Our state purchasing office equips self-service breakfast counters in university dining halls and public hospitals, each run by one attendant. We need a countertop machine that makes pancakes automatically from the batter pouches we already have under contract.

1. Supply 1,000 machines a year. Aim for a factory cost of $1,400, with no more than $60,000 of tooling for the whole machine.
2. Make 150 pancakes an hour for three hours on end, pouch changes aside. Each takes about 45 g of batter, is about 100 mm across and 6 to 8 mm thick, and is cooked on both sides.
3. Take one 1.44 kg pouch, 220 mm wide. Its nozzle sits in a 36 mm hole, and its flat tail ends 325 mm from the nozzle's centre. No part of the machine may store raw batter, and batter must not set in the pouch.
4. Run from a 120 V, 60 Hz, 20 A outlet (NEMA 5-20), drawing at most 1,700 W. Be ready to cook within 12 minutes.
5. Closed, fit within 700 mm wide, 500 mm deep and 450 mm high, and weigh at most 35 kg.
6. Deliver onto a 250 mm plate standing on the counter.
7. Guests start a batch with one key and do not see the settings.
8. Opening a door or lid must stop heat and motion, even if the control program has crashed.
9. The attendant removes cooking surfaces and crumbs for daily cleaning without tools.
10. Motors, fans and bearings must be catalogue items, as spares are tendered separately.
11. UL 197 and NSF/ANSI 4 listing is needed before first delivery.

Bidders are expected to be catering-equipment makers with sheet-metal, welding, machining and electrical assembly shops. They should have outside suppliers for castings, forgings, mouldings, extrusions, rubber, glass, springs, plating, wiring and circuit boards.

---

**What 150 an hour asks for**

One pancake leaves every 24 s. Heating 45 g by 75 K and boiling off a tenth of it takes about 45 × (3 × 75 + 226) = 20 kJ, or 0.85 kW. Heaters of 950 and 650 W leave about 0.75 kW for losses. With a 75 W supply, which draws about 85 W, the total is about 1,685 W.

At 1,700 W the current is 14.2 A. A three-hour run is a continuous load, so a 15 A circuit (12 A continuous) is too small and the 5-20 plug is needed.

**Cooking both sides and emptying the pouch**

| Choice | Option | Result |
|---|---|---|
| Cooking | One belt with a turner | At the same speed it needs 426 + 267 = 693 mm of plate before any drum, in 700. A slower belt shortens it, but the turner adds a drive and a soiled part |
| | **Two heated belts, one above the other** | Both sides cook together; nothing turns the pancake |
| Dosing | Pump | Stores raw batter |
| | Flat press | 220 × 300 mm needs 66 N per kPa |
| | Fixed winder | Pulls the nozzle out of its hole |
| | **Winder that travels toward the nozzle** | Batter stays in the pouch |
| Frame | Tube frame with skins | More pieces, and no wall between food and drives |
| | **One bulkhead** | Carries the cassettes in front and the drives behind |

The belts run at 12 mm/s. A pancake spends 412 / 12 = 34 s on the lower plate after the nozzle, and 22 s under the upper one. Pancakes lie 290 mm apart, so the speed can be halved if they need longer.

The lower cassette falls 2° toward the exit and the upper one 2.5°. The gap closes from 7.6 to 5.3 mm at rest. The upper plate floats 3.5 mm, which opens the exit to 8.8 mm.

**Plates that heat quickly and grow**

The plates are 7 mm 6061. The lower one weighs 1.84 kg, so a 200 K rise takes 1.84 × 900 × 200 / 950 = 350 s before losses. A 12 mm plate would take 10 minutes, too near the limit. Hard anodising gives the belt its sliding face.

Aluminium outgrows the steel pan by 6 × 10⁻⁶ × 200 × 204 = 0.245 mm at the farthest screw. One screw locates the lower plate, and the other 14 sit in slots pointing at it. The upper plate hangs on four flanged hangers in similar slots.

**One motor for both belts**

Two springs push each idler with 30 N apiece. At a friction of 0.2 over half a turn, the drum draws 18 N before the belt slips. Both belts therefore ask for at most 2 × 18 × 0.030 = 1.1 N m. The worm gearmotor gives 1.5 N m through 24:56 teeth, or 3.2 N m after losses.

Two 15 mm peel rollers, 1.2 mm clear of the belts, lift the pancake off. They are geared to the drums.

**The winder**

A second gearmotor of the same type turns two 8 mm rods. A 20-tooth pinion rolls along a rack, so the carriage advances 62.8 mm a turn over 262 mm. The rods take up less than that each turn, so the pouch is never pulled tighter than it was loaded. A 45 g dose takes about 8 mm of travel, or 0.9 s.

The motor is limited to 1.6 N m, which is 160 N at the pinion.
- **Rods:** 160 × 117 / (2 × 50.3) = 186 MPa where they leave the spindle's head, if they share the load. As they turn, one can take nearly all of it, or 372 MPa. Annealed 303 yields at about 240 MPa.
- **Spindle:** 160 × 141 / 97.7 = 231 MPa at the pinion's pin hole, before its notch effect. Rods and spindle must become hardened 17-4PH, which yields above 700 MPa; the model still has 303.
- **Bearings:** 160 × 140 / 14 = 1.6 kN on each 6001, against 2.4 kN static.

**Cassettes that come off by hand**

Each cassette slides onto two 12 mm rods fixed only at the bulkhead, so a belt can come off forward. A lever slackens the belt, a sprung cap frees the peel roller, and hand nuts free the cassette. Its gear and heater plug engage as it is pushed home. The lower cassette, about 5.6 kg, puts 27 N × 131 mm = 3.5 N m on the bulkhead at each rod. Folded stiffeners carry this to the base.

**Housing and controls**

The control box is 311 mm wide under a 600 mm body, which leaves room for a plate beneath the exit. A hinged cover shows guests only the display and the OK key. A second skin 6 mm under the pouch tray shields the batter, and the intake fan sweeps that gap.

**Materials and processes at 1,000 a year**

The tooling limit rules out press dies for dozens of different panels. Moulds go where counts are high or the shape needs them: there are eight drum flanges in each machine.

| Pieces | Material | Process and what it asks |
|---|---|---|
| Skins, pans, rails, door | 304 sheet, mostly 1 or 1.5 mm | Laser and brake; inside radius of one thickness |
| Keypad cover | 304, 1 mm | Turret punch for its sunk rims, then brake |
| Deck, heater clamp | 5052, 1 mm | Laser; the deck is folded |
| Hot plates, carriage | 6061-T6 | Milled |
| Winder bed | 6061-T6, 5 mm | Laser, then drilled, tapped and reamed |
| Drum tubes | 304 tube, 60 mm | Bored at the ends; drive tubes knurled |
| Rods, axles, spindle | 303; winder rods and spindle to become 17-4PH | Turned |
| Flanges, nut keepers | PPS-GF40 | Moulded with draft; flange seats turned, bush seats bored |
| Filter frames | PP | Moulded |
| Pinions, rack | C360 brass | Pinions hobbed; rack milled |
| Peel sleeves and caps; peel bushes | PTFE; phosphor bronze | Cut or turned |

Motors, fans, ball bearings, guide rail, heaters, belts, sensors, relays, supply, display and glass are bought. So are the plain bushes in drum flanges and idling pinions, which would otherwise be bearings made to drawing themselves.

Sheet edges as cut can cut hands, so all blanks go through a deburring machine before folding, which adds labour.

**Wires and the stop circuit**

The looms from the control box pass the bulkhead in grommets. The winder's lead rises freely from a clip to the moving motor. Reed switches for lid, door and both cassettes, in series, feed a guard relay. Its contact feeds both motor bridges, both fans and the mains relay's coil, so no program is involved.

With a cassette out, the gear opening in the bulkhead is uncovered, and a hand can reach it through the exit while the door is shut. Each cassette therefore carries a magnet for a reed switch behind the bulkhead, which keeps heat and motion off until both are home. A warning beside the opening is not in the model yet. With the cassettes home, a hand in the exit can touch hot belts and turning rollers, so a guard must be drawn there before release.

**Building and servicing**

1. Weld bulkhead, chamber and top shell.
2. Fit the rods from the front, and belt drive and winder from behind. The winder's bearings are pressed so that no force passes through their balls.
3. Add side panels, control box, splash guard, lid and back panel.
4. Connect the leads while the control box is open from above, then fit deck and rear cover.
5. Slide in crumb tray, cassettes and filters; hang the door.

With rear cover and back panel off and its lead unplugged from the controller under the deck, the winder comes off as one unit after five nuts.

**Check against the brief**

| Need | Verdict |
|---|---|
| Cost and tooling | Not costed; to be priced against $1,400 and $60,000 before release. Served by laser-cut sheet, few moulds and one gearmotor type |
| 150 an hour, cooked both sides | Spacing suffices; heat losses and cooking to be tested over three hours |
| 45 g, 100 mm across, 6 to 8 mm thick | Gap met: 5.3 to 8.8 mm at the exit; dose, spread and rise to be tested |
| Pouch | Size met: the tail passes the winder's axis by 325 − 316 = 9 mm, measured up the slope from the nozzle, and 240 mm of rod takes 220; no batter store. Batter temperature to be tested |
| 120 V, 1,700 W | Not shown: about 1,685 W nominal leaves the heaters a tolerance of 15 / 1,600 = 0.9%. Lower ratings or so tight a tolerance must be specified |
| Ready in 12 minutes | To be tested; 6 minutes before losses |
| Size | Met: 615 mm wide over the filter handle and a screw head on the left, 435 deep over the cord gland, 392 high, within 700, 500 and 450 |
| 35 kg | Specified at 27.1 kg; a rough sum of the pieces gives about 31. To be weighed |
| Plate | Room met: 120 mm high, and 131 mm from the belt's middle to the bulkhead for a radius of 125; landing to be tested |
| One key, settings hidden | Met; the cover is not locked, and the buyer has to be asked whether it should be |
| Stop on opening | Heaters, belts, winder and fans: met by wiring, to be proved by test. How warm the batter gets with the fans off has to be tested |
| Cleaning without tools | Met for cassettes and crumb tray. Open for the belts, which come off only if the peel rollers still swing out of catalogue bushes |
| Catalogue motors, fans, bearings | Met for motors, fans, ball bearings and the plain bushes of drums and idling pinions. Missed for the peel rollers, whose bushes and caps are made to drawing. Catalogue plain bushes must carry the load there too; how the peel rollers then swing out has to be worked out |
| UL 197, NSF/ANSI 4 | To be tested |

Weak spots, all still open:
- The winder's slot has no seal, and a burst pouch could drip through it onto the upper heater's socket. Silicone boots cover the mains terminals behind the bulkhead, at both sockets and the fuse holder, against drips and fingers. A gutter must be added below the slot.
- The deck's seals are squeezed only 0.9 of 3 mm. If a spill test finds a leak, their gap must be narrowed.
- The flanges' gates and one sharp corner need work with the moulder.
- The controller's circuit must still be shown to keep the guard relay and heaters off during a reset.

I haven't drawn the peel rollers' catalogue bushes; the model that follows is still without them. They hold up its release because spares are tendered separately, and the exit guard and the proof for a reset do because people could get hurt.

design.py (build123d, millimetres) builds the pieces and their assembly, and ends with product, the parts list, where each made piece names the folder of its shop programs. Its other words: bodies: what moves as one, the first standing still; joins: how the copies of a body hold; joints: a tree, each at 0 in the pose drawn; stops: copies that meet at the end of a range; loops: pins that close a linkage; couples: gears, screws, belts and cables; springs: their two ends; cables: drawn only; order: each copy with the way it comes from, and how far; show: about six seconds of the product at work; bends: pressed aside as the other moves; carries: the load of its use; yearly: how many are made in a year; spec: the ratings, loads, sizes and flows of such a product; drives: what moves each axis; tools: tool points with their payload; tolerances: datums, sizes and fits that matter, by piece. Part 1 of 4:

FILE: design.py
"""Countertop pancake machine: a pouch winder doses batter onto a heated belt, and a second belt cooks its top."""

from collections import namedtuple
from math import acos, asin, atan2, cos, degrees, hypot, pi, radians, sin, sqrt, tan

from build123d import *


# Sheet: light covers, skins, frames and levers. Every bend's inside radius is one thickness.
TS, T, TF, TL = 0.8, 1.0, 1.5, 2.5
B, BF = 2 * T, 2 * TF
M3_CLEAR, M4_CLEAR, M8_CLEAR = 3.4, 4.5, 9
CLINCH_HOLE, M3_CLINCH = 5.4, 4.2  # self-clinching M4 and M3 nuts; standoffs by their thread
STANDOFF_D = {3: 4.2, 4: 7.1, 6: 8.7}

# Housing
HALF, PANEL_X, WALL_X = 300, 298.8, 297.6
TOP, SEAM, FLOOR, BACK = 372, 316, 22, 354
WALL = 297  # the bulkhead's front face
WALL_BACK = WALL + TF
BROW, NOSE = (-3, TOP), (-22, SEAM)
PANEL_Y, PANEL_KNEE, PANEL_TOP, EXIT_TOP, BODY_Z = 41, 275, 330, 210, 130
STRIP_X, STRIP_Y, STRIP_TOP, REAR = 161, 308, 392, 376
MOUTH_X, MOUTH_Y = (-274, 131), (28, 296)
VENT_Y, VENT_W, VENT_PITCH, VENT_COUNT, VENT_ROWS = 126, 5, 10, 10, ((229, 264), (269, 304))  # in the left panel
HOOD_X, HOOD_Z, HOOD_DEPTH, HOOD_SLOTS, HOOD_PITCH, HOOD_SLOT = (180, 282), (256, 358), 12, 9, 9.5, (84, 5.5)
CARRIAGE_ROOM = (-284, 150)  # under the raised strip
GEAR_WAY = [(195, 128, 4), (226, 128, 6), (236, 116, 8), (262, 107, 8), (292, 107, 6), (292, 150, 20), (268, 177, 1.5), (292, 183, 8),
            (292, 236, 20), (272, 254, 15), (195, 254, 4), (195, 213, 4), (218, 213, 4), (232, 187, 10), (218, 165, 4), (195, 165, 4)]
PANEL_SCREWS = [(s * 287, y) for s in (-1, 1) for y in (311, 339)]
BACK_SCREWS = [(-289, 50), (-289, 105), (289, 50), (289, 140), (289, 230), (-240, 33), (0, 33), (240, 33)]
LIP_X, LIP_H = 275, 19  # at the back of the bulkhead's foot
STIFFENERS, STIFFENER_W, STIFFENER_H, STIFFENER_Z = (-150, -7, 148), 30, 14, (26, 284)  # behind the support rods
COVER_SCREWS = [(-240, 119), (-70, 119), (100, 119), (170, 170), (170, 325)]
BASE_SCREWS = [(s * 146, z) for s in (-1, 1) for z in (45, 95)]
BOND_SCREW = (185, 35)  # the equipotential point, low in the plate's recess
FRONT_FEET, REAR_FEET = [(-143, 22), (143, 22)], [(-256, 325), (256, 325)]
GLAND, FUSE, CORD_D, LEAD_CLIP, CLIP_REACH = (100, 60), (60, 60), 9, (-27, 122), 10
EARTH, BASE_EARTH, BACK_EARTH, PAN_EARTH, LUG_H, LUG_R = (5, 322), (129, 260), (-12, 70), (-198, 250), 3, 5.5
Way = namedtuple("Way", "x z length height angle")
SIGNAL_WAY, POWER_WAY, LEFT_WAY, LID_WAY = WAYS = Way(-80, 88, 100, 18, 0), Way(66, 60, 100, 20, 0), Way(-279, 238, 28, 10, 90), Way(173, 338, 14, 10, 90)

# Pouch chamber under the lid
MID = 166
TRAY = [(-264, 268), (-264, 251), (-120, 283), (133, 289), (133, TOP - T)]
TRAY_SLOPE = degrees(atan2(TRAY[2][1] - TRAY[1][1], TRAY[2][0] - TRAY[1][0]))
NOZZLE_X, NOZZLE_D, CHUTE_D, CHUTE_WALL, CHUTE_END = -195, 36, 50, 1.5, 226
GUARD_X, GUARD_W, GUARD_PIN, GUARD_PIN_D, GUARD_PIN_L = (-67, 74), 200, (-48, 45), 6, 22
SKIN_T, SKIN_GAP, SKIN_FLANGE = 0.5, 6, 6  # the heat shield under the tray
STAY, STAY_W, STAY_L, STAY_LIP = (160, 41, 300), 26, 60, 9
CATCH_Z, CATCH_SCREWS = 301, (-17, 17)

# Lid
LID_X, LID_Y, LID_RIM = (-272, 130), (29, 295), 356
LID_PIVOT, LID_PIN_D, LID_CREASE = (-260, 362), 6, -250
LID_PIN_Y, LID_CLIP_D, LID_PLAY = 22, 5, 0.4
LID_STOPS = (70, 262)
LATCH_X, LATCH_SCREWS, LATCH_STROKE = 88, (-20, 20), 8
BOLT_Z = 362
RIB_X, RIB_W, RIB_H, RIB_FLANGE = (-188, 52), 40, 12, 12
WEDGE = [(-231, 274), (-227, 266), (-204, 271), (-204, TOP - T - TS), (-190, TOP - T - TS)]  # its foot lies 5 over the splash guard

# Door and window
DOOR = [(8, BODY_Z), (0, BODY_Z), (0, 293), (NOSE[0], 307), (NOSE[0], SEAM - 1)]
DOOR_DEPTH, LIP_SLOTS, DRUM_NOTCH = PANEL_Y - 1, (-255, 255), (215, 142)
LIP_SLOT_W, LIP_SLOT_Y = 18, (-8, 5)
BUTTON_UP, BUTTON_D, BUTTON_STROKE = 12, 16, 3.5  # flush in the underside of the lip
LEAF_Z, LEAF_ROOT, HOOK_DEPTH, HOOK_Y = 319, 190, 1.8, (-9, -4, 4.6)  # a hook's ramp begins, its sole begins, its sole ends
WINDOW = [(-237, 181, 14), (259, 165, 15), (259, 210, 17), (-152, 245.5, 10), (-156, 271, 12), (-237, 271, 12)]
PANE_T, PANE_LAP, GASKET_T, BOSS_D, BUFFER_D = 4, 4.5, 2.5, 7, 11  # the glass lies 3.5 from the bosses and 1.5 from their buffers
LINER_X, LINER_Y, LINER_TOP, STRIKE_W = 286, 7, 290, 40
LINER_SCREWS = [(-248.5, 226), (-197, 282.5), (-190, 168), (-62, 249.3), (105, 158.5), (190, 227.5), (270.5, 188)]
KEEPER_L, KEEPER_W, KEEPER_H, KEEPER_PITCH = 52, 24, 10, 16
HINGE_Y, HINGE_Z, HINGE_L, HINGE_X, HINGE_SCREWS = -3, 120.5, 45, (-134, 134), (-10, 10)

# Control box. On its face x runs across, v up the slope from the cover's top edge, and n outward.
DECK, LEDGE_Y, LEAN = 114, 24, 25
COVER_X, COVER_LIP, COVER_L, COVER_DEPTH, COVER_TOP, FACE_N = 158, 110, 110, 21, (-9.5, 122), -6
NYLON_T, WAVE_GAP = 1, 0.7  # the washers on the cover's pivots
PIVOT_L = T + NYLON_T + WAVE_GAP
BASE_X = COVER_X - PIVOT_L
COVER_PIVOT, COVER_GLIDE, COVER_TAB = (-94, -14.5), (-13.5, -11), (-23, -4, 11)
PIVOT_HOLE, GLIDE_HOLE, TAB_R = 5.3, 4, 6
DISPLAY_V, DISPLAY_W, DISPLAY_H, OK_X, RIM_H = -33, 99, 24, -97, 3
DISPLAY_RIM, DISPLAY_HOLE, OK_RIM, OK_HOLE = (117, 36, 4), (111, 30, 2), 36, 30
DISPLAY_SCREWS = [(x, DISPLAY_V + v) for x in (-57.5, 57.5) for v in (-18.5, 18.5)]
KEYS = [(-69, -37), (69, -37), (97, -33), *[(21.5 * (k - 4.5), -68) for k in range(10)]]  # behind the cover
FLOOR_VENTS = [(-105 + 10 * k, y) for k in range(14) for y in (35, 272)]
DECK_RIM, DECK_SKIRT, DECK_SCREWS, SEAL_T, SEAL_GAP = 6, 14, [(60, 105), (270, 105)], 3, 2.1
DECK_X, DECK_Y = BASE_X + 0.1 + T, (LEDGE_Y + T + SEAL_GAP, WALL - SEAL_GAP)
CRUMB_X, CRUMB_Y, CRUMB_H = (-141, 139), (31, 291), 6.5
CRUMB_LIP, CRUMB_HEM = (159.5, 86), 13
WIPER_X, WIPER_Z, WIPER_L = 118, 122.5, 230
RAMP, RAMP_W = [(205, DECK + TS), (217, DECK + TS), (262, 128)], 30
WIPER = [(-1.8, -4.5), (-0.4, -4.5), (-0.4, 0), (0.4, 0), (0.4, -4.5), (1.8, -4.5), (1.8, 1.2), (0.6, 1.6), (0.3, 3.5), (-0.5, 3.5), (-0.8, 1.6), (-1.8, 1.2)]
BOARD_AT, BOARD_L, BOARD_W, BOARD_T, BOARD_LIFT = (-57, 120), 160, 100, 1.6, 12
BOARD_HOLES = [(x, y) for x in (-75, 0, 75) for y in (-45, 45)]
Unit = namedtuple("Unit", "x y length width height pitch")
SUPPLY = Unit(88, 105, 99, 97, 30, 55)
FILTER = Unit(112, 190, 50, 36, 30, 36)
RELAY = Unit(55, 190, 50, 34, 36, 36)
TERMINALS = Unit(100, 238, 40, 20, 22, 26)
SWITCHES = [Unit(x, 222, 58, 45, 45, 47.6) for x in (-78, -12)]
SUPPLY_STRIP, POTTING = (48, 14, 8, 22), 3  # length, width, foot and top of the supply's terminals; the filter's top
STRIP_AT = SUPPLY.y + (SUPPLY.width - SUPPLY_STRIP[1]) / 2
UNIT_SCREWS = [(u.x + s * u.pitch / 2, u.y) for u in (SUPPLY, FILTER, RELAY, TERMINALS, *SWITCHES) for s in (-1, 1)]

# Cassettes, each in its own frame: the origin on the drive drum's axis, and side = 1 with the hot plate on top.
# The upper plate hangs under its pan and rides on the pancakes with 7 N, its weight less the belt's lift.
# At rest the cooking gap closes from 7.6 to 5.3; with the plate lifted, from 11.1 to 8.8
FLOAT, HANGER_D, HANGER_FLANGE, HANGER_SLOT, HEAD_HOLE = 3.5, 6, (10, 1.5), (8, 6.4), 7.5
Cassette = namedtuple("Cassette", "z tilt span side plate_gap drop keel brim ear lever columns")
LOWER = Cassette(z=151, tilt=2, span=505, side=1, plate_gap=45, drop=0, keel=20, brim=8, ear=16, lever=30, columns=(-427, -355, -245, -140, -66))
UPPER = Cassette(z=223, tilt=2.5, span=363, side=-1, plate_gap=62, drop=FLOAT + T, keel=22, brim=12, ear=22, lever=15, columns=(-277, -228, -122, -66))
CASSETTES = (LOWER, UPPER)
DRUM_X, DRUM_D, DRUM_WALL, DRUM_L, DRUM_SEAT, SEAT_L = 250, 60, 1, 234, 58.5, 10
FLANGE_D, FLANGE_T, FLANGE_BORE, FLANGE_PRESS = 62, 3.5, 8.2, 0.08
DRUM_BUSH, PINION_BUSH = (8.05, 10, 10), (6.05, 8, 10)  # catalogue bushes: bore, outside and length
BELT_W, BELT_T = 230, 0.25
AXLE_D, AXLE_Y, CLIP_D, CLIP_W = 8, 33, 6, 0.8
DRUM_PIN_D, DRUM_PIN_L, DRUM_PIN_Z, PIN_PRESS = 2.5, 6, 3, 0.03
KEYHOLE = (4.5, 4.5)
RAIL_Y, RAIL_TOP, IDLER_EAR_Y, DRIVE_EAR_Y, GEAR_EAR_Y = 55, 8, 41, 43, 311.5
CHANNEL, CHANNEL_WALL, CHANNEL_W = 15, 1, -9
CHANNEL_SHIFT = 0.3  # the left channel lies to the right of its rod, so that the hot frame has room to grow
CHANNEL_L = 2 * (MID - RAIL_Y - TF)
ROD_D, ROD_STUD, ROD_TAIL, ROD_THREAD = 12, 14, 34, 16
ROD_HOLE = ROD_D + 0.2
COLLAR_D, COLLAR_BORE, COLLAR_L = 22, 8.2, WALL - (2 * MID - RAIL_Y)
ROD_L = 2 * (MID - RAIL_Y) - 0.5
NUT_AF, NUT_HEX, NUT_L, NUT_NOSE, NUT_THREAD = 14, 20, 39, 9, 16
PLATE_T, PLATE_W, PLATE_END, PLATE_R, HEATER_W, HEATER_T = 7, 228, -34, 2, 208, 2.5
PLATE_TOP = DRUM_D / 2 + 1  # proud of the drums
PLATE_ROWS, PLATE_TAP, PLATE_DRILL = (MID - 92, MID, MID + 92), 5.25, 6  # flat-bottomed, so that the belt's face is unbroken
PAN_W = PLATE_TOP - PLATE_T - HEATER_T
PLATE_FIXED, PLATE_SLOT = (LOWER.columns[2], MID), (4.5, M3_CLEAR)  # the lower plate's middle screw, and the slots of the others
HANGERS, PLATE_EARTH = [(x, y) for x in UPPER.columns[::3] for y in PLATE_ROWS[::2]], (-174, 250)
HANGERS_X = (HANGERS[0][0] + HANGERS[-1][0]) / 2
CUTOUT_AT, PROBE_AT, HEATER_LEADS, PLUG_X, PLUG_W = (-150, 215), (-225, 215), (-190, 215), -190, -7
PROBE_POLES, EARTH_POLE, NEUTRAL_POLE, LIVE_POLE = (-13, -6.5), 0, 6.5, 13  # on the heater's plug and socket, earth lies between mains and probe
PLUG_WAY = (36, 10)  # keeps the rear rail clear of the plug's live terminal
HOME_X, HOME_PITCH = -137.5, (-18, 18)  # the magnet by which a cassette closes its reed switch, between plug and right rod
HEATER_WAYS = ([CUTOUT_AT, HEATER_LEADS], 20), ([PROBE_AT], 12)
SHIELD_X, SHIELD_L, SHIELD_Y, SHIELD_H = -187, 112, 196, 36
SHIELD_POSTS = [(SHIELD_X + dx, 240) for dx in (-38, 38)]
YOKE_X, YOKE_SPRINGS, SPRING_W, PIN_X = 36, (MID - 70, MID + 70), -10, 193
YOKE_FLANGE, YOKE_REACH, TONGUE = 16, 114, 16
SPRING_D, SPRING_WIRE, SPRING_COILS, SPRING_FREE = 14, 1.5, 15, 80  # 30 N each as fitted
CHANNEL_GAP, CHANNEL_X = 105, -102
SPRING_L = CHANNEL_GAP + CHANNEL_SHIFT - CHANNEL / 2 - YOKE_X - TF
LEVER_Y, LEVER_L, LEVER_B, LEVER_ARM, LEVER_W, LEVER_SLACK = 143, 130, 16, 24, 2.5, -30
TAKE_UP, OVERRUN = 3, 3  # the idler's spare travel for a long or stretched belt; its slots' spare length at the slack end
NOTCH_DEPTH, NOTCH_HOOK, LEVER_EASE = 4, 2.5, 15  # the second notch eases the belt for wiping
YOKE_GUIDE, SHOULDER_D, SHOULDER_HOLE = 170, 5.5, 5.7
POST_D, POST_FOOT, POST_L, POST_THREAD = 10, (30, 2), PAN_W - T - LEVER_W - 1.5, 7.5
PEEL_D, PEEL_R, PEEL_ANGLE, PEEL_Y, SHAFT_D, PEEL_PIN_Y = 15, 39, -35, (54, 293), 6, 286
BUSH_D, BUSH_PRESS, BUSH_BORE, BUSH_FLARE, BUSH_L, BUSH_FLANGE = 8, 0.05, SHAFT_D + 0.1, 6.5, 2, (10, 1)
CAP_FLANGE, CAP_HUB, CAP_STROKE = (14, 1.5), 9, 3
CAP_Y = DRIVE_EAR_Y + TF
CAP_L = PEEL_Y[0] - CAP_STROKE - CAP_Y
PEEL_WALL, PEEL_SHAFT_Y = (PEEL_D - SHAFT_D - 0.1) / 2, (CAP_Y + 0.5, GEAR_EAR_Y + 5)
PEEL_SPRING = (11, 0.7, 3, 15)  # outside, wire, coils, free length

# Gears, module 1
DRUM_TEETH, DRIVE_TEETH, PEEL_TEETH, WINDER_TEETH, BACKLASH = 56, 24, 16, 20, 0.12
GEAR_Y, GEAR_FACE, PINION_L, PINION_HUB, SET_SCREW_Z = 299.25, 7, 14.5, 13, 11
NOSE_L, NOSE_BORE, POINT_L, VEE_DEPTH, GEAR_DRAFT = 3, 10.5, 1.5, 2.8, 0.01  # the pointed ends by which a cassette finds its mesh
PINION_BORE = SHAFT_D + 0.03
MOTOR_PINION, TRANSFER_PINION = (DRUM_X - 32, LOWER.z + 24), (DRUM_X - 32, UPPER.z - 24)
MOTOR_PLATE, MOTOR_PLATE_Y = (170, 255, 91, 212), WALL + 20
MOTOR_POSTS, MESH_SETTING = [(180, 150), (180, 200), (188, 100), (246, 100)], 2
MOTOR_HOLES = [(x, z) for x in (-14, 14) for z in (12, -28)]

# Winder: its pinion walks 62.8 a turn along a rack, and the rods take up 51 of the pouch when bare, 62 with the full roll.
# Over the stroke they wind 236 and come 241 nearer to the nozzle, so the pouch is never drawn tighter than it was loaded
WINDER_X, WINDER_Z, WINDER_TRAVEL = 116, 325, 262
WINDER_ROD_D, WINDER_ROD_L, WINDER_ROD_GAP, WINDER_SLOT = 8, 252, 6.5, 28
WINDER_ROD_SEAT, WINDER_SEAT_D, CROSS_PIN_D, ROD_PIN = 12, WINDER_ROD_D + 0.03, 3, 8
HEAD_D, HEAD_Y, HEAD_L, SPINDLE_D, SPINDLE_L = 25, 283, 19.5, 12, 58.5
JOURNAL_D, JOURNAL_BAND = SPINDLE_D + 0.01, (-0.009, 0.002)  # 12 k6 for the 6001 bearings
SPINDLE_CLIP, SPINDLE_SCREW, SPINDLE_BORE, PINION_PIN = 56, 45, 17, 30.5
WINDER_FACE, WINDER_HUB, WINDER_PINION_L = 8, 17, 14.5
DRIVE_PINION, PEEL_PINION = ((teeth, GEAR_FACE + nose, PINION_L + nose, PINION_HUB, PINION_BORE, SET_SCREW_Z + nose)
                             for teeth, nose in ((DRIVE_TEETH, NOSE_L), (PEEL_TEETH, 0)))
WINDER_PINION = (WINDER_TEETH, WINDER_FACE, WINDER_PINION_L, WINDER_HUB, SPINDLE_D + 0.03, PINION_PIN - HEAD_L)
BED_X, BED_Z, BED_T = (-200, 160), (287, 366), 5
BED_Y, BED_STUDS = WALL_BACK + BED_T, [(-192, 330), (150, 330), (-192, 294), (-20, 294), (150, 294)]
GUIDE_Z, GUIDE_X, GUIDE_L = 356, -195, 355
GUIDE_SCREWS = [GUIDE_X + 17.5 + 25 * k for k in (0, 2, 4, 6, 8, 10, 13)]
SLIDER_L, SLIDER_HOLES = 45.4, [(x, GUIDE_Z - WINDER_Z + z) for x in (-10, 10) for z in (-10, 10)]
CARRIAGE_Y, CARRIAGE_W, CARRIAGE_Z, CARRIAGE_T = BED_Y + 13, 40, (-34, 46), 26
BEARING_D, BEARING_W, BEARING_SEATS, CARRIAGE_BORE, COUNTERBORE = 27.99, 8, (8.5, 11.5), 25, (6, 4)  # K7 seats for two 6001 bearings
KEY_WAY = HEAD_Y + SPINDLE_SCREW - CARRIAGE_Y
RACK_X, RACK_H, RACK_W, RACK_HOLE = (-164, 134), 16, 8, -10.5
RACK_Z = WINDER_Z - WINDER_TEETH / 2
RACK_SCREWS = [RACK_X[0] + 9 + 60 * k for k in range(5)]
STOP_D, STOP_L, STOP_PRESS = 6, 16, 0.03
END_STOPS = [(x + s * (SLIDER_L + STOP_D + 0.2) / 2, GUIDE_Z - 10) for x, s in ((WINDER_X, 1), (WINDER_X - WINDER_TRAVEL, -1))]

# Air, light and sensors
EXHAUST, EXHAUST_FAN, INTAKE, INTAKE_FAN = (231, 303), (92, 38, 82.5), (170, 266), (60, 20, 50)
Filter = namedtuple("Filter", "length height handle columns")
EXHAUST_FILTER, INTAKE_FILTER = Filter(118, 94, 102, 4), Filter(166, 76, 34, 6)
FILTER_T, FILTER_RIM, HANDLE = 10, 2, 14
GRILLE_R, GRILLE_SLOT, GRILLE_PITCH = 43, 7, 9.5
FAN_LUG, FAN_SEAL_W, FAN_SEAL_BORE, FAN_SEAL_T = 4.5, 98, 84, 7
INTAKE_Y, LAMP_AT, LAMP_PITCH, MOUNT_SCREW = 58, (84, 238), 16, (112, 218)
STREAM_AT, SIZE_X, BELT_SENSOR_X = (NOZZLE_X, 215), -240, -300
SLIDE_W, SLIDE_Z, SLIDE_KNEE, SLIDE_LEAN, SLIDE_ARM = 44, 204, 213, 10, 12
SENSOR_SCREWS, SENSOR_H, SLIDE_SLOTS, PLUG_SCREWS = (-11, 11), 10.5, (-12, 12), (-24, 24)
REED, REED_Y, REED_OFFSET, DOOR_REED = (28, 14, 6), 214, 9, (105, 309)  # the lid magnet's pole faces one blade of its reed


# ---------------------------------------------------------------- sketch planes and sketch features

def front(y):
    """Sketch in x and z; a positive extrusion comes forward."""
    return Plane.XZ.offset(-y)


def side(x):
    """Sketch in y and z; a positive extrusion goes right."""
    return Plane.YZ.offset(x)


def level(z):
    return Plane.XY.offset(z)


def polar(r, angle):
    return r * cos(radians(angle)), r * sin(radians(angle))


def toward(p, q, distance):
    k = distance / hypot(q[0] - p[0], q[1] - p[1])
    return p[0] + k * (q[0] - p[0]), p[1] + k * (q[1] - p[1])


def turn_at(a, p, b):
    """The angle by which a path turns left at p."""
    u, v = (p[0] - a[0], p[1] - a[1]), (b[0] - p[0], b[1] - p[1])
    return atan2(u[0] * v[1] - u[1] * v[0], u[0] * v[0] + u[1] * v[1])


def shifted(points, distance, closed=False):
    """The path moved to its left; rounded corners stay concentric."""
    moved = []
    for k, p in enumerate(points):
        a, b = points[k - 1], points[(k + 1) % len(points)]
        first, last = not closed and k == 0, not closed and k == len(points) - 1
        heading = atan2(b[1] - p[1], b[0] - p[0]) if first else atan2(p[1] - a[1], p[0] - a[0])
        turn = 0 if first or last else turn_at(a, p, b)
        du, dv = polar(distance / cos(turn / 2), degrees(heading + turn / 2) + 90)
        moved.append((p[0] + du, p[1] + dv, *(r and r - distance * (1 if turn > 0 else -1) for r in p[2:])))
    return moved


def outline(points, mode=Mode.ADD):
    """A polygon; a third number rounds that corner."""
    corners, edges = [], []
    for k, p in enumerate(points):
        a, b, r = points[k - 1], points[(k + 1) % len(points)], p[2] if len(p) > 2 else 0
        half = abs(turn_at(a, p, b)) / 2
        start, end = toward(p, a, r * tan(half)), toward(p, b, r * tan(half))
        corners.append((start, end))
        if r:
            chord = ((start[0] + end[0]) / 2, (start[1] + end[1]) / 2)
            edges.append(Edge.make_three_point_arc(start, toward(p, chord, r / cos(half) - r), end))
    edges += [Edge.make_line(a[1], b[0]) for a, b in zip(corners, corners[1:] + corners[:1])]
    add(Face(Wire(edges)), mode=mode)


def rect(u0, u1, v0, v1, r=0, mode=Mode.ADD):
    outline([(u0, v0, r), (u1, v0, r), (u1, v1, r), (u0, v1, r)], mode)


def window(u0, u1, v0, v1, r=0):
    rect(u0, u1, v0, v1, r, Mode.SUBTRACT)


def discs(points, d, mode=Mode.ADD):
    add([Face(Wire.make_circle(d / 2, Plane((*p, 0)))) for p in points], mode=mode)


def holes(points, d):
    discs(points, d, Mode.SUBTRACT)


def slot(u, v, length, width, angle=0, mode=Mode.SUBTRACT):
    with BuildSketch(mode=Mode.PRIVATE) as shape:
        with Locations((u, v)):
            SlotOverall(length, width, rotation=angle)
    add(shape.sketch, mode=mode)


def folded(points, t=T):
    """The section of folded sheet: one face follows the points, and the metal lies to their left."""
    radii = [0, *(2 * t if turn_at(*points[k:k + 3]) > 0 else t for k in range(len(points) - 2)), 0]
    face = [(*p, r) for p, r in zip(points, radii)]
    outline(face + shifted(face, t)[::-1])


def wrap(wheels, mode=Mode.ADD):
    """A taut loop round wheels (u, v, radius), which are listed anticlockwise."""
    on = lambda w, angle: Vector(w[:2]) + Vector(polar(w[2], angle))
    runs = list(zip(wheels, wheels[1:] + wheels[:1]))
    normals, edges = [degrees(atan2(b[1] - a[1], b[0] - a[0]) - acos((a[2] - b[2]) / hypot(b[0] - a[0], b[1] - a[1]))) for a, b in runs], []
    for k, (a, b) in enumerate(runs):
        come, go = normals[k - 1], normals[k]
        edges += [Edge.make_three_point_arc(on(a, come), on(a, come + (go - come) % 360 / 2), on(a, go)), Edge.make_line(on(a, go), on(b, go))]
    add(Face(Wire(edges)), mode=mode)


def handed(points, s):
    """A right-hand section, or its left-hand twin with the metal on the same side."""
    return points if s > 0 else [(-p[0], *p[1:]) for p in reversed(points)]


def square(centre, pitch):
    return [(centre[0] + a * pitch / 2, centre[1] + b * pitch / 2) for a in (-1, 1) for b in (-1, 1)]


def turned(profile, mode=Mode.ADD):
    """Revolves (radius, z) about z."""
    with BuildSketch(Plane.XZ) as section:
        outline(profile)
    revolve(section.sketch, Axis.Z, mode=mode)


def block(x0, x1, y0, y1, z0, z1, r=0, mode=Mode.ADD):
    with BuildSketch(level(z0)) as plan:
        rect(x0, x1, y0, y1, r)
    extrude(plan.sketch, z1 - z0, mode=mode)


def pegs(plane, points, d, depth, mode=Mode.ADD):
    with BuildSketch(plane) as plan:
        discs(points, d)
    extrude(plan.sketch, depth, mode=mode)


def bores(plane, points, d, depth):
    pegs(plane, points, d, depth, Mode.SUBTRACT)


def blind_holes(plane, points, d, thread, drill, depth):
    """Tapped or reamed to d for the thread's length, on a drilled hole that ends in its point."""
    point = drill / 2 / tan(radians(70))
    with BuildPart(mode=Mode.PRIVATE) as tool:
        turned([(0, 0), (d / 2, 0), (d / 2, thread), (drill / 2, thread), (drill / 2, depth), (0, depth + point)])
    add([plane.location * Pos(*p) * tool.part for p in points], mode=Mode.SUBTRACT)


def gear_wire(teeth, backlash=BACKLASH, shrink=0.0, addendum=1.0):
    """Involute teeth of module 1 and 20 degrees, the first one on x."""
    pitch = teeth / 2
    base, root, tip = pitch * cos(radians(20)), pitch - 1.25 - shrink, pitch + addendum - shrink
    involute = lambda r: tan(acos(min(base / r, 1))) - acos(min(base / r, 1))
    half = lambda r: degrees((pi / 2 - backlash) / teeth + involute(pitch) - involute(r))
    foot, edges = max(base, root), []
    for k in range(teeth):
        a, b = 360 * k / teeth, 360 * (k + 1) / teeth
        for s in (-1, 1):
            edges.append(Edge.make_three_point_arc(*(polar(r, a + s * half(r)) for r in (foot, (foot + tip) / 2, tip))))
            if foot > root:
                edges.append(Edge.make_line(*(polar(r, a + s * half(r)) for r in (root, foot))))
        edges.append(Edge.make_line(polar(tip, a - half(tip)), polar(tip, a + half(tip))))
        edges.append(Edge.make_line(polar(root, a + half(root)), polar(root, b - half(root))))
    return Wire(edges)


# ---------------------------------------------------------------- places worked out from the sizes

def on_face(v, n=0):
    """y and z of a point on the control face."""
    (sy, sz), (ny, nz) = polar(v, 90 - LEAN), polar(n, 180 - LEAN)
    return COVER_TOP[0] + sy + ny, COVER_TOP[1] + sz + nz


def in_machine(c, x, z):
    """x and z of a point of a cassette."""
    return DRUM_X + x * cos(radians(c.tilt)) + z * sin(radians(c.tilt)), c.z - x * sin(radians(c.tilt)) + z * cos(radians(c.tilt))


def rod_seats(c):
    return [(x, c.side * CHANNEL_W) for x in (CHANNEL_GAP - c.span, CHANNEL_X)]


def channels(c):
    (x, z), right = rod_seats(c)
    return [(x + CHANNEL_SHIFT, z), right]


def lever_x(c):
    return PIN_X - c.span + LEVER_ARM * sin(radians(c.lever))


def idler_travel(c):
    return LEVER_ARM * (sin(radians(c.lever)) - sin(radians(LEVER_SLACK)))


def lever_edge(c, angle, way):
    """Where the lever's left or right edge crosses the front rail, with 1 to spare."""
    return lever_x(c) + (LEVER_Y - RAIL_Y) * tan(radians(angle)) + way * (LEVER_B / 2 / cos(radians(angle)) + 1)


def lever_taut(c):
    """The lever's angle when the idler has used up its spare travel."""
    return degrees(asin(sin(radians(c.lever)) + TAKE_UP / LEVER_ARM))


def plate_start(c):
    return c.plate_gap - c.span


def plate_screws(c):
    return [(x, y) for x in c.columns for y in PLATE_ROWS]


def short_screws(c):
    """Those that carry no hanger."""
    return [p for p in plate_screws(c) if c is LOWER or p not in HANGERS]


FACE = Plane((0, *COVER_TOP), x_dir=(1, 0, 0), z_dir=(0, *polar(1, 180 - LEAN)))
CONTROL = [(LEDGE_Y, DECK), on_face((DECK - on_face(0, FACE_N)[1]) / cos(radians(LEAN)), FACE_N), on_face(-97, FACE_N), (on_face(-97, FACE_N)[0], FLOOR)]
PANE, GASKET_OPENING = shifted(WINDOW, -PANE_LAP, closed=True), shifted(WINDOW, -0.5, closed=True)
RODS = [in_machine(c, *p) for c in CASSETTES for p in rod_seats(c)]
KEEPER_SCREWS = [(x + s * KEEPER_PITCH, z) for x, z in RODS for s in (-1, 1)]
HINGE_HOLES = [(x + dx, 15) for x in HINGE_X for dx in HINGE_SCREWS]
IDLER_R = (DRUM_TEETH + PEEL_TEETH) / 2
IDLER_ANGLE = PEEL_ANGLE - degrees(acos((IDLER_R ** 2 + PEEL_R ** 2 - PEEL_TEETH ** 2) / (2 * IDLER_R * PEEL_R)))
PEEL, PEEL_IDLER = polar(PEEL_R, PEEL_ANGLE), polar(IDLER_R, IDLER_ANGLE)
SOCKET_SCREWS = [in_machine(c, PLUG_X + dx, c.side * PLUG_W) for c in CASSETTES for dx in PLUG_SCREWS]
HOMES = [in_machine(c, HOME_X, c.side * PLUG_W) for c in CASSETTES]
HOME_SCREWS = [in_machine(c, HOME_X + dx, c.side * PLUG_W) for c in CASSETTES for dx in HOME_PITCH]
STREAM_SCREWS = [(STREAM_AT[0] + dx, STREAM_AT[1]) for dx in SENSOR_SCREWS]
SLIDE_SCREWS = [(SIZE_X + dx, SLIDE_Z) for dx in SLIDE_SLOTS]
FORK_SCREWS = [in_machine(LOWER, BELT_SENSOR_X + dx, -DRUM_D / 2) for dx in (-14, 14)]
FORK_AT = in_machine(LOWER, BELT_SENSOR_X, -DRUM_D / 2)
FRONT_NUTS, REAR_NUTS = square(EXHAUST, EXHAUST_FAN[2]) + SOCKET_SCREWS, SLIDE_SCREWS + FORK_SCREWS
LAMP_STUDS, FAN_STUDS = [(LAMP_AT[0] + s * LAMP_PITCH, LAMP_AT[1]) for s in (-1, 1)], square(INTAKE, INTAKE_FAN[2])
SIZE_SEAT = Plane((SIZE_X, WALL - SLIDE_ARM * sin(radians(SLIDE_LEAN)), SLIDE_KNEE + SLIDE_ARM * cos(radians(SLIDE_LEAN))), x_dir=(1, 0, 0), z_dir=(0, *polar(1, 180 + SLIDE_LEAN)))
FAN_SEAL_Y = BACK - 2 * T - FILTER_T - 0.5
MOUNT_X = -PANEL_X + T + FILTER_T + 0.5 + TF
GUARD = Plane((NOZZLE_X, MID, TRAY[1][1] + (NOZZLE_X - TRAY[1][0]) * tan(radians(TRAY_SLOPE)) + T / cos(radians(TRAY_SLOPE))),
              x_dir=(cos(radians(TRAY_SLOPE)), 0, sin(radians(TRAY_SLOPE))), z_dir=(-sin(radians(TRAY_SLOPE)), 0, cos(radians(TRAY_SLOPE))))
CHUTE_L = GUARD.origin.Z - CHUTE_END
BUTTON_WAY = Vector(0, DOOR[3][1] - DOOR[2][1], DOOR[2][0] - DOOR[3][0]).normalized()
BUTTONS = [Plane((x, *toward(DOOR[2], DOOR[3], BUTTON_UP)), x_dir=(1, 0, 0), z_dir=BUTTON_WAY) for x in LIP_SLOTS]


# ---------------------------------------------------------------- housing

def make_bulkhead():
    """Carries the cassettes in front and the drives behind; its foot is the floor of the rear bay."""
    with BuildPart() as part:
        with BuildSketch(front(WALL)):
            rect(-WALL_X, WALL_X, FLOOR + BF, TOP - T)
            outline(GEAR_WAY, Mode.SUBTRACT)
            slot(WINDER_X - WINDER_TRAVEL / 2, WINDER_Z, WINDER_TRAVEL + WINDER_SLOT + 2, WINDER_SLOT)
            for way in WAYS:
                slot(*way)
            for c in CASSETTES:
                outline([(*in_machine(c, PLUG_X + dx, c.side * PLUG_W + dz), 1) for dx, dz in ((-18.5, -8.5), (18.5, -8.5), (18.5, 8.5), (-18.5, 8.5))], Mode.SUBTRACT)
            for dz in (k * GRILLE_PITCH for k in range(-4, 5)):  # keeps fingers out of the exhaust fan
                slot(EXHAUST[0], EXHAUST[1] + dz, round(2 * sqrt(GRILLE_R ** 2 - dz ** 2)), GRILLE_SLOT)
            holes(RODS, COLLAR_BORE)
            holes([FORK_AT], 8)
            slot(*STREAM_AT, 14, 7)  # the stream sensor looks through from the cool side
            holes(STREAM_SCREWS, M3_CLEAR)
            holes([BOND_SCREW], CLINCH_HOLE)
            slot(SIZE_X, SIZE_SEAT.origin.Z, SLIDE_W, 10)
            holes([LID_PIVOT], LID_PIN_D + 0.2)
            holes(BASE_SCREWS, M4_CLEAR)
            holes(MOTOR_POSTS, STANDOFF_D[4])
            holes(BED_STUDS, 4)
            holes(FRONT_NUTS + REAR_NUTS, M3_CLINCH)
        extrude(amount=-TF)
        with BuildSketch(side(1 - WALL_X)):
            folded([(WALL, FLOOR + 6), (WALL, FLOOR), (BACK - T - BF, FLOOR)], TF)
        extrude(amount=2 * WALL_X - 2)
        with BuildSketch(side(-LIP_X)):
            folded([(BACK - 10, FLOOR), (BACK - T, FLOOR), (BACK - T, FLOOR + LIP_H)], TF)
        extrude(amount=2 * LIP_X)
        bores(level(FLOOR), PANEL_SCREWS, CLINCH_HOLE, TF)
        bores(level(FLOOR), REAR_FEET, M8_CLEAR, TF)
        bores(level(FLOOR), [EARTH], 4, TF)
        bores(front(BACK - T), BACK_SCREWS, CLINCH_HOLE, TF)
    return part.part


def stiffener(x):
    """Takes the moment of the support rods down to the base and up to the chamber's floor."""
    x0, x1, tip = x - STIFFENER_W / 2, x + STIFFENER_W / 2, WALL_BACK + STIFFENER_H
    with BuildPart(mode=Mode.PRIVATE) as part:
        with BuildSketch(level(STIFFENER_Z[0])) as section:
            folded([(x0, tip), (x0, WALL_BACK), (x1, WALL_BACK), (x1, tip)], TF)
        extrude(section.sketch, STIFFENER_Z[1] - STIFFENER_Z[0])
        bores(front(WALL_BACK), RODS, M8_CLEAR, -TF)
        bores(front(WALL_BACK), BASE_SCREWS, M4_CLEAR, -TF)
    return part.part


def make_left_stiffener():
    return stiffener(STIFFENERS[0])


def make_middle_stiffener():
    return stiffener(STIFFENERS[1])


def make_right_stiffener():
    return stiffener(STIFFENERS[2])


def make_top_shell():
    with BuildPart() as part:
        with BuildSketch(side(B - HALF)):
            folded([(10, TOP), BROW, NOSE])
        extrude(amount=2 * (HALF - B))
        with BuildSketch(side(-PANEL_X)):
            folded([toward(BROW, NOSE, 3), NOSE])
        extrude(amount=2 * PANEL_X)
        with BuildSketch(level(TOP)):
            rect(B - HALF, HALF - B, 10, BACK - B)
            window(*MOUTH_X, *MOUTH_Y, 1)
            window(*CARRIAGE_ROOM, STRIP_Y, BACK + 5, 3)
        extrude(amount=-T)
        with BuildSketch(side(STRIP_X + 2)):
            folded([(BACK, TOP - 8), (BACK, TOP), (BACK - 5, TOP)])
        extrude(amount=HALF - B - STRIP_X - 2)
        for s in (-1, 1):
            with BuildSketch(front(BACK - B)):
                folded(handed([(HALF, TOP - 5), (HALF, TOP), (HALF - 5, TOP)], s))
            extrude(amount=BACK - B + 1.5)
            with BuildSketch(side(s * HALF)):
                outline([toward(BROW, NOSE, 3), NOSE, (BACK, SEAM), (BACK, toward(BROW, NOSE, 3)[1])])
                if s > 0:
                    window(BACK - FILTER_T - 2, BACK + 1, SEAM - 1, EXHAUST[1] + EXHAUST_FILTER.height / 2 + 1)
            extrude(amount=-s * T)
    return part.part


def side_panel(s, sill, lip_top, rear_top):
    """Its top slides up under the top shell; flanges take the screws below and behind."""
    inner = PANEL_X - 20
    with BuildPart(mode=Mode.PRIVATE) as part:
        with BuildSketch(side(s * PANEL_X)):
            outline([(PANEL_Y + B, sill), (WALL, sill), (WALL, FLOOR + T), (BACK - T - B, FLOOR + T), (BACK - T - B, PANEL_TOP),
                     (1, PANEL_TOP, 3), (1, SEAM - 1), (PANEL_Y, PANEL_KNEE), (PANEL_Y, lip_top + 2), (PANEL_Y + B, lip_top + 2)])
            if s > 0:
                window(BACK - FILTER_T - 2, BACK, EXHAUST[1] - EXHAUST_FILTER.height / 2 - 1, PANEL_TOP + 1)
            else:
                for k in range(VENT_COUNT):
                    for z0, z1 in VENT_ROWS:
                        slot(VENT_Y + k * VENT_PITCH, (z0 + z1) / 2, z1 - z0, VENT_W, 90)
                holes([MOUNT_SCREW], M3_CLEAR)
        extrude(amount=-s * T)
        with BuildSketch(level(sill)):
            folded(handed([(PANEL_X - 7, PANEL_Y), (PANEL_X, PANEL_Y), (PANEL_X, PANEL_Y + 5)], s))
        extrude(amount=lip_top - sill)
        with BuildSketch(level(FLOOR + 4)):
            folded(handed([(PANEL_X, BACK - 6), (PANEL_X, BACK - T), (inner, BACK - T)], s))
        extrude(amount=rear_top - FLOOR - 4)
        with BuildSketch(front(BACK - 4)):
            folded(handed([(inner, FLOOR - T), (PANEL_X, FLOOR - T), (PANEL_X, FLOOR + 4)], s))
        extrude(amount=BACK - 4 - WALL)
        bores(level(FLOOR), PANEL_SCREWS, M4_CLEAR, -T)
        bores(front(BACK - T), BACK_SCREWS, CLINCH_HOLE, T)
    return part.part


def make_left_panel():
    return side_panel(-1, BODY_Z, 210, SEAM - 2)


def make_right_panel():
    """Its slanting front edge is flanged too; on the left the intake filter passes there."""
    tip, length = Vector(PANEL_X, 1, SEAM - 1), hypot(PANEL_Y - 1, SEAM - 1 - PANEL_KNEE)
    slant = Plane(tip, x_dir=(-1, 0, 0), z_dir=Vector(PANEL_X, PANEL_Y, PANEL_KNEE) - tip)
    with BuildPart() as part:
        add(side_panel(1, EXIT_TOP, PANEL_KNEE - 4, 244))
        with BuildSketch(slant.offset(9)):
            rect(-1, B, -1, B)
        extrude(amount=length - 12, mode=Mode.SUBTRACT)
        with BuildSketch(slant.offset(10)):
            folded([(0, 5), (0, 0), (7, 0)])
        extrude(amount=length - 14)
    return part.part


def make_back_panel():
    with BuildPart() as part:
        with BuildSketch(front(BACK)):
            outline([(-PANEL_X, FLOOR - T, 2), (PANEL_X, FLOOR - T, 2), (PANEL_X, TOP - 8.5), (CARRIAGE_ROOM[1], TOP - 8.5, 2),
                     (CARRIAGE_ROOM[1], BODY_Z + 6, 5), (-PANEL_X, BODY_Z + 6)])
            window(EXHAUST[0] - 42, EXHAUST[0] + 42, EXHAUST[1] - 40, EXHAUST[1] + 40, 5)
            holes(BACK_SCREWS, M4_CLEAR)
            holes(COVER_SCREWS, CLINCH_HOLE)
            holes([BACK_EARTH, (LEAD_CLIP[0] - CLIP_REACH, LEAD_CLIP[1])], 4)
            holes([GLAND], 16.3)  # M16 gland
            holes([FUSE], 12.3)  # M12 fuse holder
        extrude(amount=T)
    return part.part


def make_rear_cover():
    """Houses the winder's carriage; its top is the raised strip."""
    foot, crest, seat, bend = (STRIP_Y - 5, TOP + 0.2), (STRIP_Y, STRIP_TOP), BACK + TS, 2 * TS
    with BuildPart() as part:
        with BuildSketch(side(B - HALF)):
            folded([(seat, BODY_Z - 18), (seat, BODY_Z), (REAR, BODY_Z), (REAR, STRIP_TOP), crest, toward(foot, crest, 0.3)], TS)
        extrude(amount=HALF + STRIP_X - 2 * B)
        for x, s, edge in ((HALF, -1, BACK + 0.2), (STRIP_X, 1, BACK + bend)):
            with BuildSketch(level(BODY_Z + 3)):
                folded(handed([(x, REAR - 5), (x, REAR), (x - 5, REAR)], s), TS)
            extrude(amount=STRIP_TOP - BODY_Z - 6)
            with BuildSketch(side(s * x)):
                outline([(REAR - bend, BODY_Z), (REAR - bend, STRIP_TOP), crest, foot, (edge, foot[1]), (edge, BODY_Z)])
            extrude(amount=-s * TS)
        with BuildSketch(level(150)):
            folded([(STRIP_X + 17, seat), (STRIP_X, seat), (STRIP_X, seat + 5)], TS)
        extrude(amount=195)
        bores(front(seat), COVER_SCREWS, M4_CLEAR, TS)
    return part.part


def make_exhaust_hood():
    (x0, x1), (z0, z1), y = HOOD_X, HOOD_Z, BACK + HOOD_DEPTH
    with BuildPart() as part:
        with BuildSketch(level(z0)):
            folded([(x1, BACK), (x1, y), (x0, y), (x0, BACK)])
        extrude(amount=z1 - B - z0)
        with BuildSketch(side(x0 + B + 1)):
            folded([(y, z1 - 5), (y, z1), (BACK, z1)])
        extrude(amount=x1 - x0 - 2 * B - 2)
        with BuildSketch(front(y)):
            for k in range(HOOD_SLOTS):
                slot(EXHAUST[0], z0 + 11 + HOOD_PITCH * k, *HOOD_SLOT, mode=Mode.ADD)
        extrude(amount=T, mode=Mode.SUBTRACT)
    return part.part


def make_filter_guide():
    y0, y1, (x, z), h = BACK - T, BACK - T - FILTER_T - 0.5, EXHAUST, EXHAUST_FILTER.height / 2 + 0.5
    with BuildPart() as part:
        with BuildSketch(side(x - 51)):
            folded([(y0 - T, z + h + 12), (y0 - T, z + h + T), (y1 - T, z + h + T), (y1 - T, z - h - T), (y0 - T, z - h - T), (y0 - T, z - h - 12)])
        extrude(amount=98)
        block(x - 42, x + 40, y1 - T, y1, z - 37, z + 37, mode=Mode.SUBTRACT)
    return part.part


FAN_SEAL, FAN_SEAL_OPENING = ([(a * w / 2, b * w / 2, r) for a, b in ((-1, -1), (1, -1), (1, 1), (-1, 1))] for w, r in ((FAN_SEAL_W, 4), (FAN_SEAL_BORE, 40)))


def make_fan_seal():  # squeezed from 7 to 5 between the exhaust fan and the filter guide
    with BuildPart() as part:
        with BuildSketch():
            outline(FAN_SEAL)
            outline(FAN_SEAL_OPENING, Mode.SUBTRACT)
        extrude(amount=FAN_SEAL_T)
    return part.part


def make_fan_mount():
    """The intake filter slides between it and the left panel."""
    x0, z, h = -PANEL_X + T + TF, INTAKE[1], INTAKE_FILTER.height / 2 + 0.5 + TF
    with BuildPart() as part:
        with BuildSketch(front(INTAKE_Y)):
            folded([(x0, z - h - 15), (x0, z - h), (MOUNT_X, z - h), (MOUNT_X, z + h), (x0, z + h), (x0, z + h + 10)], TF)
        extrude(amount=-INTAKE_FILTER.length - 2)
        bores(side(MOUNT_X), [INTAKE], 57, -TF)
        bores(side(MOUNT_X), FAN_STUDS + LAMP_STUDS, 3, -TF)
        bores(side(x0), [MOUNT_SCREW], M3_CLINCH, -TF)
    return part.part

def filter_frame(f):
    """A shallow grid that takes the pad, with a hollow handle at x = 0."""
    h, cell = f.height / 2, (f.length - 8) / f.columns
    with BuildPart(mode=Mode.PRIVATE) as part:
        with BuildSketch() as frame:
            rect(-f.length, 1.5, -h, h, 1)
        extrude(frame.sketch, FILTER_T, taper=1)
        with BuildSketch() as handle:
            rect(0, HANDLE, -f.handle / 2, f.handle / 2, 3)
        extrude(handle.sketch, HANDLE, taper=1)
        with BuildSketch(level(FILTER_T)) as recess:
            rect(FILTER_RIM - f.length, -0.5, FILTER_RIM - h, h - FILTER_RIM, 1)
        extrude(recess.sketch, FILTER_RIM - FILTER_T, taper=1, mode=Mode.SUBTRACT)
        with BuildSketch() as core:
            rect(2, HANDLE - 2, 2 - f.handle / 2, f.handle / 2 - 2, 1)
        extrude(core.sketch, HANDLE - 2, taper=1, mode=Mode.SUBTRACT)
        with BuildSketch() as grid:
            for k in range(f.columns):
                for y0, y1 in ((5 - h, -1.5), (1.5, h - 5)):
                    rect(5.5 - f.length + k * cell, 2.5 - f.length + (k + 1) * cell, y0, y1, 2)
        extrude(grid.sketch, FILTER_RIM, mode=Mode.SUBTRACT)
    return part.part


def make_exhaust_filter():
    return filter_frame(EXHAUST_FILTER)


def make_intake_filter():
    return filter_frame(INTAKE_FILTER)


def pad_outline(f):
    """A little larger than its recess, so that it stays in."""
    x0, x1, h = FILTER_RIM - f.length - 0.2, -0.3, f.height / 2 - FILTER_RIM + 0.2
    return [(x0, -h, 2), (x1, -h, 2), (x1, h, 2), (x0, h, 2)]


def filter_pad(f):
    with BuildPart(mode=Mode.PRIVATE) as part:
        with BuildSketch(level(FILTER_RIM)) as plan:
            outline(pad_outline(f))
        extrude(plan.sketch, FILTER_T - FILTER_RIM)
    return part.part


def make_exhaust_pad():
    return filter_pad(EXHAUST_FILTER)


def make_intake_pad():
    return filter_pad(INTAKE_FILTER)


# ---------------------------------------------------------------- pouch chamber and lid

def make_chamber_tray():
    with BuildPart() as part:
        with BuildSketch(front(WALL)):
            folded(TRAY)
        extrude(amount=WALL - MOUTH_Y[0])
        bores(GUARD, [(0, 0)], CHUTE_D + 3, -T)
        bores(side(TRAY[-1][0]), [(y, LID_RIM - STANDOFF_D[3] / 2) for y in LID_STOPS], STANDOFF_D[3], -T)
        block(TRAY[-1][0] - T, TRAY[-1][0], MID - 8, MID + 8, BOLT_Z - 3.5, BOLT_Z + 3, mode=Mode.SUBTRACT)
    return part.part


def make_tray_front():
    x, y, z = STAY
    with BuildPart() as part:
        with BuildSketch(front(MOUTH_Y[0])):
            outline([*TRAY[1:4], (TRAY[3][0], z + BF), (x + 28, z + BF), (x + 28, TOP - T), (MOUTH_X[0], TOP - T), (MOUTH_X[0], 330), (TRAY[1][0], 320)])
            holes([(dx, CATCH_Z) for dx in CATCH_SCREWS], M3_CLINCH)
            holes([LID_PIVOT], LID_PIN_D + 0.2)
        extrude(amount=TF)
        with BuildSketch(side(x - 22)):
            folded([(MOUTH_Y[0] - TF, z + 6), (MOUTH_Y[0] - TF, z), (y + 11, z)], TF)
        extrude(amount=50)
        bores(level(z), [(x, y)], STANDOFF_D[4], TF)
    return part.part


def make_heat_shield():
    """A bright second skin between the upper belt and the pouch; the intake fan's air sweeps the gap."""
    (x0, z0), (x1, z1), y0, y1 = TRAY[2], TRAY[3], MOUTH_Y[0] - TF - SKIN_T, WALL - SKIN_T
    with BuildPart() as part:
        with BuildSketch(Plane((x0, 0, z0 - SKIN_GAP - SKIN_T), x_dir=(0, 1, 0), z_dir=(x1 - x0, 0, z1 - z0))):
            folded([(y0, SKIN_GAP + SKIN_FLANGE), (y0, 0), (y1, 0), (y1, -SKIN_FLANGE)], SKIN_T)
        extrude(amount=x1 - x0)
    return part.part


def make_belt_stay():
    """Keeps the slack upper belt down when its cassette is drawn out."""
    with BuildPart() as part:
        with BuildSketch(front(-8)):
            folded([(STAY_W / 2, -STAY_LIP), (STAY_W / 2, 0), (-STAY_W / 2, 0), (-STAY_W / 2, -STAY_LIP)])
        extrude(amount=-STAY_L)
        bores(Plane.XY, [(0, 0)], M4_CLEAR, -T)
    return part.part


def make_splash_guard():
    """Fits one way only: turned round, its long end rides up on the tray's lip."""
    with BuildPart() as part:
        with BuildSketch():
            rect(*GUARD_X, -GUARD_W / 2, GUARD_W / 2, 3)
            holes([(0, 0)], NOZZLE_D)
            holes([GUARD_PIN], GUARD_PIN_D + 0.1)
        extrude(amount=TS)
    return part.part


def make_guard_tube():
    with BuildPart() as part:
        with BuildSketch():
            Circle(CHUTE_D / 2)
            Circle(CHUTE_D / 2 - CHUTE_WALL, mode=Mode.SUBTRACT)
        extrude(amount=CHUTE_L + 10)
        split(bisect_by=Plane((0, 0, CHUTE_L), z_dir=GUARD.z_dir), keep=Keep.BOTTOM)
    return part.part


def plain_pin(d, length, edge=0.5):
    with BuildPart(mode=Mode.PRIVATE) as part:
        turned([(0, 0), (d / 2 - edge, 0), (d / 2, edge), (d / 2, length - edge), (d / 2 - edge, length), (0, length)])
    return part.part


def make_guard_pin():
    return plain_pin(GUARD_PIN_D, GUARD_PIN_L)


def make_lid():
    (x0, x1), (y0, y1) = LID_X, LID_Y
    with BuildPart() as part:
        with BuildSketch(side(x0 + B)):
            folded([(y1, LID_RIM), (y1, TOP), (y0, TOP), (y0, LID_RIM)])
        extrude(amount=x1 - x0 - 2 * B)
        with BuildSketch(front(y1 - B - 0.5)):
            folded([(x1, LID_RIM), (x1, TOP), (x0, TOP), (x0, LID_RIM)])
        extrude(amount=y1 - y0 - 2 * B - 1)
        block(LATCH_X - 25, LATCH_X + 25, MID - 15, MID + 15, TOP - T, TOP, 3, Mode.SUBTRACT)
        block(x1 - T, x1, MID - 8, MID + 8, LID_RIM, BOLT_Z + 3, mode=Mode.SUBTRACT)
        block(LID_CREASE - 0.1, LID_CREASE + 0.1, y0 + 4, y1 - 4, TOP - 0.3, TOP, mode=Mode.SUBTRACT)
        bores(level(TOP), [(LATCH_X, MID + dy) for dy in LATCH_SCREWS], 6, -T)
        bores(front(y1), [LID_PIVOT], LID_PIN_D + 0.3, y1 - y0)
    return part.part


def make_lid_rib():
    y0, y1, z0, z1 = MID - RIB_W / 2, MID + RIB_W / 2, TOP - T - TS, TOP - T - RIB_H
    with BuildPart() as part:
        with BuildSketch(side(RIB_X[0])):
            folded([(y0 - RIB_FLANGE, z0), (y0, z0), (y0, z1), (y1, z1), (y1, z0), (y1 + RIB_FLANGE, z0)], TS)
        extrude(amount=RIB_X[1] - RIB_X[0])
    return part.part


def make_lid_wedge():
    """Holds the pouch's nozzle down in the splash guard."""
    with BuildPart() as part:
        with BuildSketch(front(LID_Y[1] - 12)):
            folded(WEDGE, TS)
        extrude(amount=LID_Y[1] - LID_Y[0] - 24)
    return part.part


LID_GROOVES = (MOUTH_Y[0] - TF - LID_PLAY - CLIP_W - LID_PIN_Y, WALL_BACK + LID_PLAY - LID_PIN_Y)


def make_lid_pin():
    return axle(LID_GROOVES, LID_PIN_D, LID_CLIP_D)


# ---------------------------------------------------------------- door

def make_door():
    knee = DOOR[2][1]
    with BuildPart() as part:
        with BuildSketch(side(B - PANEL_X)):
            folded(DOOR[::-1])
        extrude(amount=2 * (PANEL_X - B))
        # The bottom flange stops short, so that the lower drive drum passes over the open door.
        block(DRUM_NOTCH[0], PANEL_X, 0, DOOR[0][0], BODY_Z, BODY_Z + B, mode=Mode.SUBTRACT)
        block(DRUM_NOTCH[0] + 2, PANEL_X - B, 0, T, BODY_Z, BODY_Z + B)
        for s in (-1, 1):
            with BuildSketch(level(BODY_Z + 3)):
                folded(handed([(PANEL_X - 5, 0), (PANEL_X, 0), (PANEL_X, 5)], s))
            extrude(amount=knee - BODY_Z - 6)
            with BuildSketch(side(s * PANEL_X)):
                outline([(B, BODY_Z), (DOOR_DEPTH, BODY_Z, 2), (DOOR_DEPTH, PANEL_KNEE - 0.5), (B, PANEL_KNEE - 0.5 + DOOR_DEPTH - B)])
            extrude(amount=-s * T)
        with BuildSketch(front(0)):
            outline(WINDOW)
        extrude(amount=-T, mode=Mode.SUBTRACT)
        for button in BUTTONS:
            bores(button, [(0, 0)], BUTTON_D + 0.2, T)
    return part.part


def make_door_cap():  # the lip's top flange as a welded strip
    with BuildPart() as part:
        with BuildSketch(level(SEAM - 1)):
            rect(B - PANEL_X, PANEL_X - B, NOSE[0] + T, 9)
            for x in LIP_SLOTS:
                window(x - LIP_SLOT_W / 2, x + LIP_SLOT_W / 2, *LIP_SLOT_Y, 1)
        extrude(amount=-T)
    return part.part


def make_door_spring():
    """Welded inside the brow. The hooks on its free ends drop into the door's cap, and both buttons must lift them."""
    brow, nose = shifted([BROW, NOSE], T)
    heel = (nose[0] + (brow[0] - nose[0]) * (LEAF_Z - nose[1]) / (brow[1] - nose[1]), LEAF_Z)
    (y0, y1, y2), end, top, sole = HOOK_Y, LIP_SLOTS[1] + TS / 2, LEAF_Z + TS, SEAM - 1 - HOOK_DEPTH
    with BuildPart() as part:
        with BuildSketch(side(-LEAF_ROOT)):
            folded([toward(heel, brow, 10), heel, (heel[0] + 9, LEAF_Z)], TS)
        extrude(amount=2 * LEAF_ROOT)
        for s in (-1, 1):
            with BuildSketch(level(LEAF_Z)):
                outline(handed([(LEAF_ROOT - 40, heel[0] + 4), (LEAF_ROOT + 5, heel[0] + 4), (end - 4, y0), (end - 4, y2), (LEAF_ROOT - 20, y2)], s))
            extrude(amount=TS)
            with BuildSketch(front(y2)):
                folded(handed([(end, sole), (end, top), (end - 5, top)], s), TS)
            extrude(amount=y2 - y0)
        with BuildSketch(side(-end)):
            outline([(y0, sole), (y1, sole), (y0, SEAM + 0.2)])
        extrude(amount=2 * end, mode=Mode.SUBTRACT)
    return part.part


def make_door_gusset():
    """Closes the end of the door's lip."""
    with BuildPart() as part:
        with BuildSketch(side(0)):
            outline([DOOR[2], (B - 0.2, DOOR[2][1]), (B - 0.2, SEAM - 3.5), (-0.5, SEAM - 1), DOOR[4], (*DOOR[3], B)])
        extrude(amount=B)
    return part.part


def make_door_liner():
    with BuildPart() as part:
        with BuildSketch(front(LINER_Y)):
            outline([(-LINER_X, BODY_Z + 3, 4), (DRUM_NOTCH[0], BODY_Z + 3, 4), (*DRUM_NOTCH, 4), (LINER_X, DRUM_NOTCH[1], 4), (LINER_X, LINER_TOP, 4), (-LINER_X, LINER_TOP, 4)])
            outline(WINDOW, Mode.SUBTRACT)
            holes(LINER_SCREWS, M4_CLEAR)
            holes(KEEPER_SCREWS, CLINCH_HOLE)
        extrude(amount=-T)
    return part.part


def make_pane():
    with BuildPart() as part:
        with BuildSketch(front(T)):
            outline(PANE)
        extrude(amount=-PANE_T)
    return part.part


def make_pane_gasket():  # squeezed 0.5 by the liner
    with BuildPart() as part:
        with BuildSketch(front(T + PANE_T)):
            outline(PANE)
            outline(GASKET_OPENING, Mode.SUBTRACT)
        extrude(amount=-GASKET_T)
    return part.part


def make_door_strike():
    z = SEAM - 1 - T
    with BuildPart() as part:
        with BuildSketch(side(-STRIKE_W / 2)):
            folded([(12, CATCH_Z - 8), (12, z), (-6, z)], TF)
        extrude(amount=STRIKE_W)
    return part.part


def make_nut_keeper():
    """Takes the nose of a hand nut when the door is shut."""
    with BuildPart() as part:
        with BuildSketch():
            SlotOverall(KEEPER_L, KEEPER_W)
        extrude(amount=KEEPER_H, taper=1)
        with BuildSketch():
            SlotOverall(KEEPER_L - 4, KEEPER_W - 4)
        extrude(amount=KEEPER_H - 2, taper=1, mode=Mode.SUBTRACT)
        for x, outer, bore in ((0, 8.4, 6.5), (-KEEPER_PITCH, 4.2, 2.25), (KEEPER_PITCH, 4.2, 2.25)):
            with Locations((x, 0, KEEPER_H / 2)):
                Cone(outer, outer + 0.17, KEEPER_H)
                Cone(bore, bore + 0.17, KEEPER_H, mode=Mode.SUBTRACT)
    return part.part
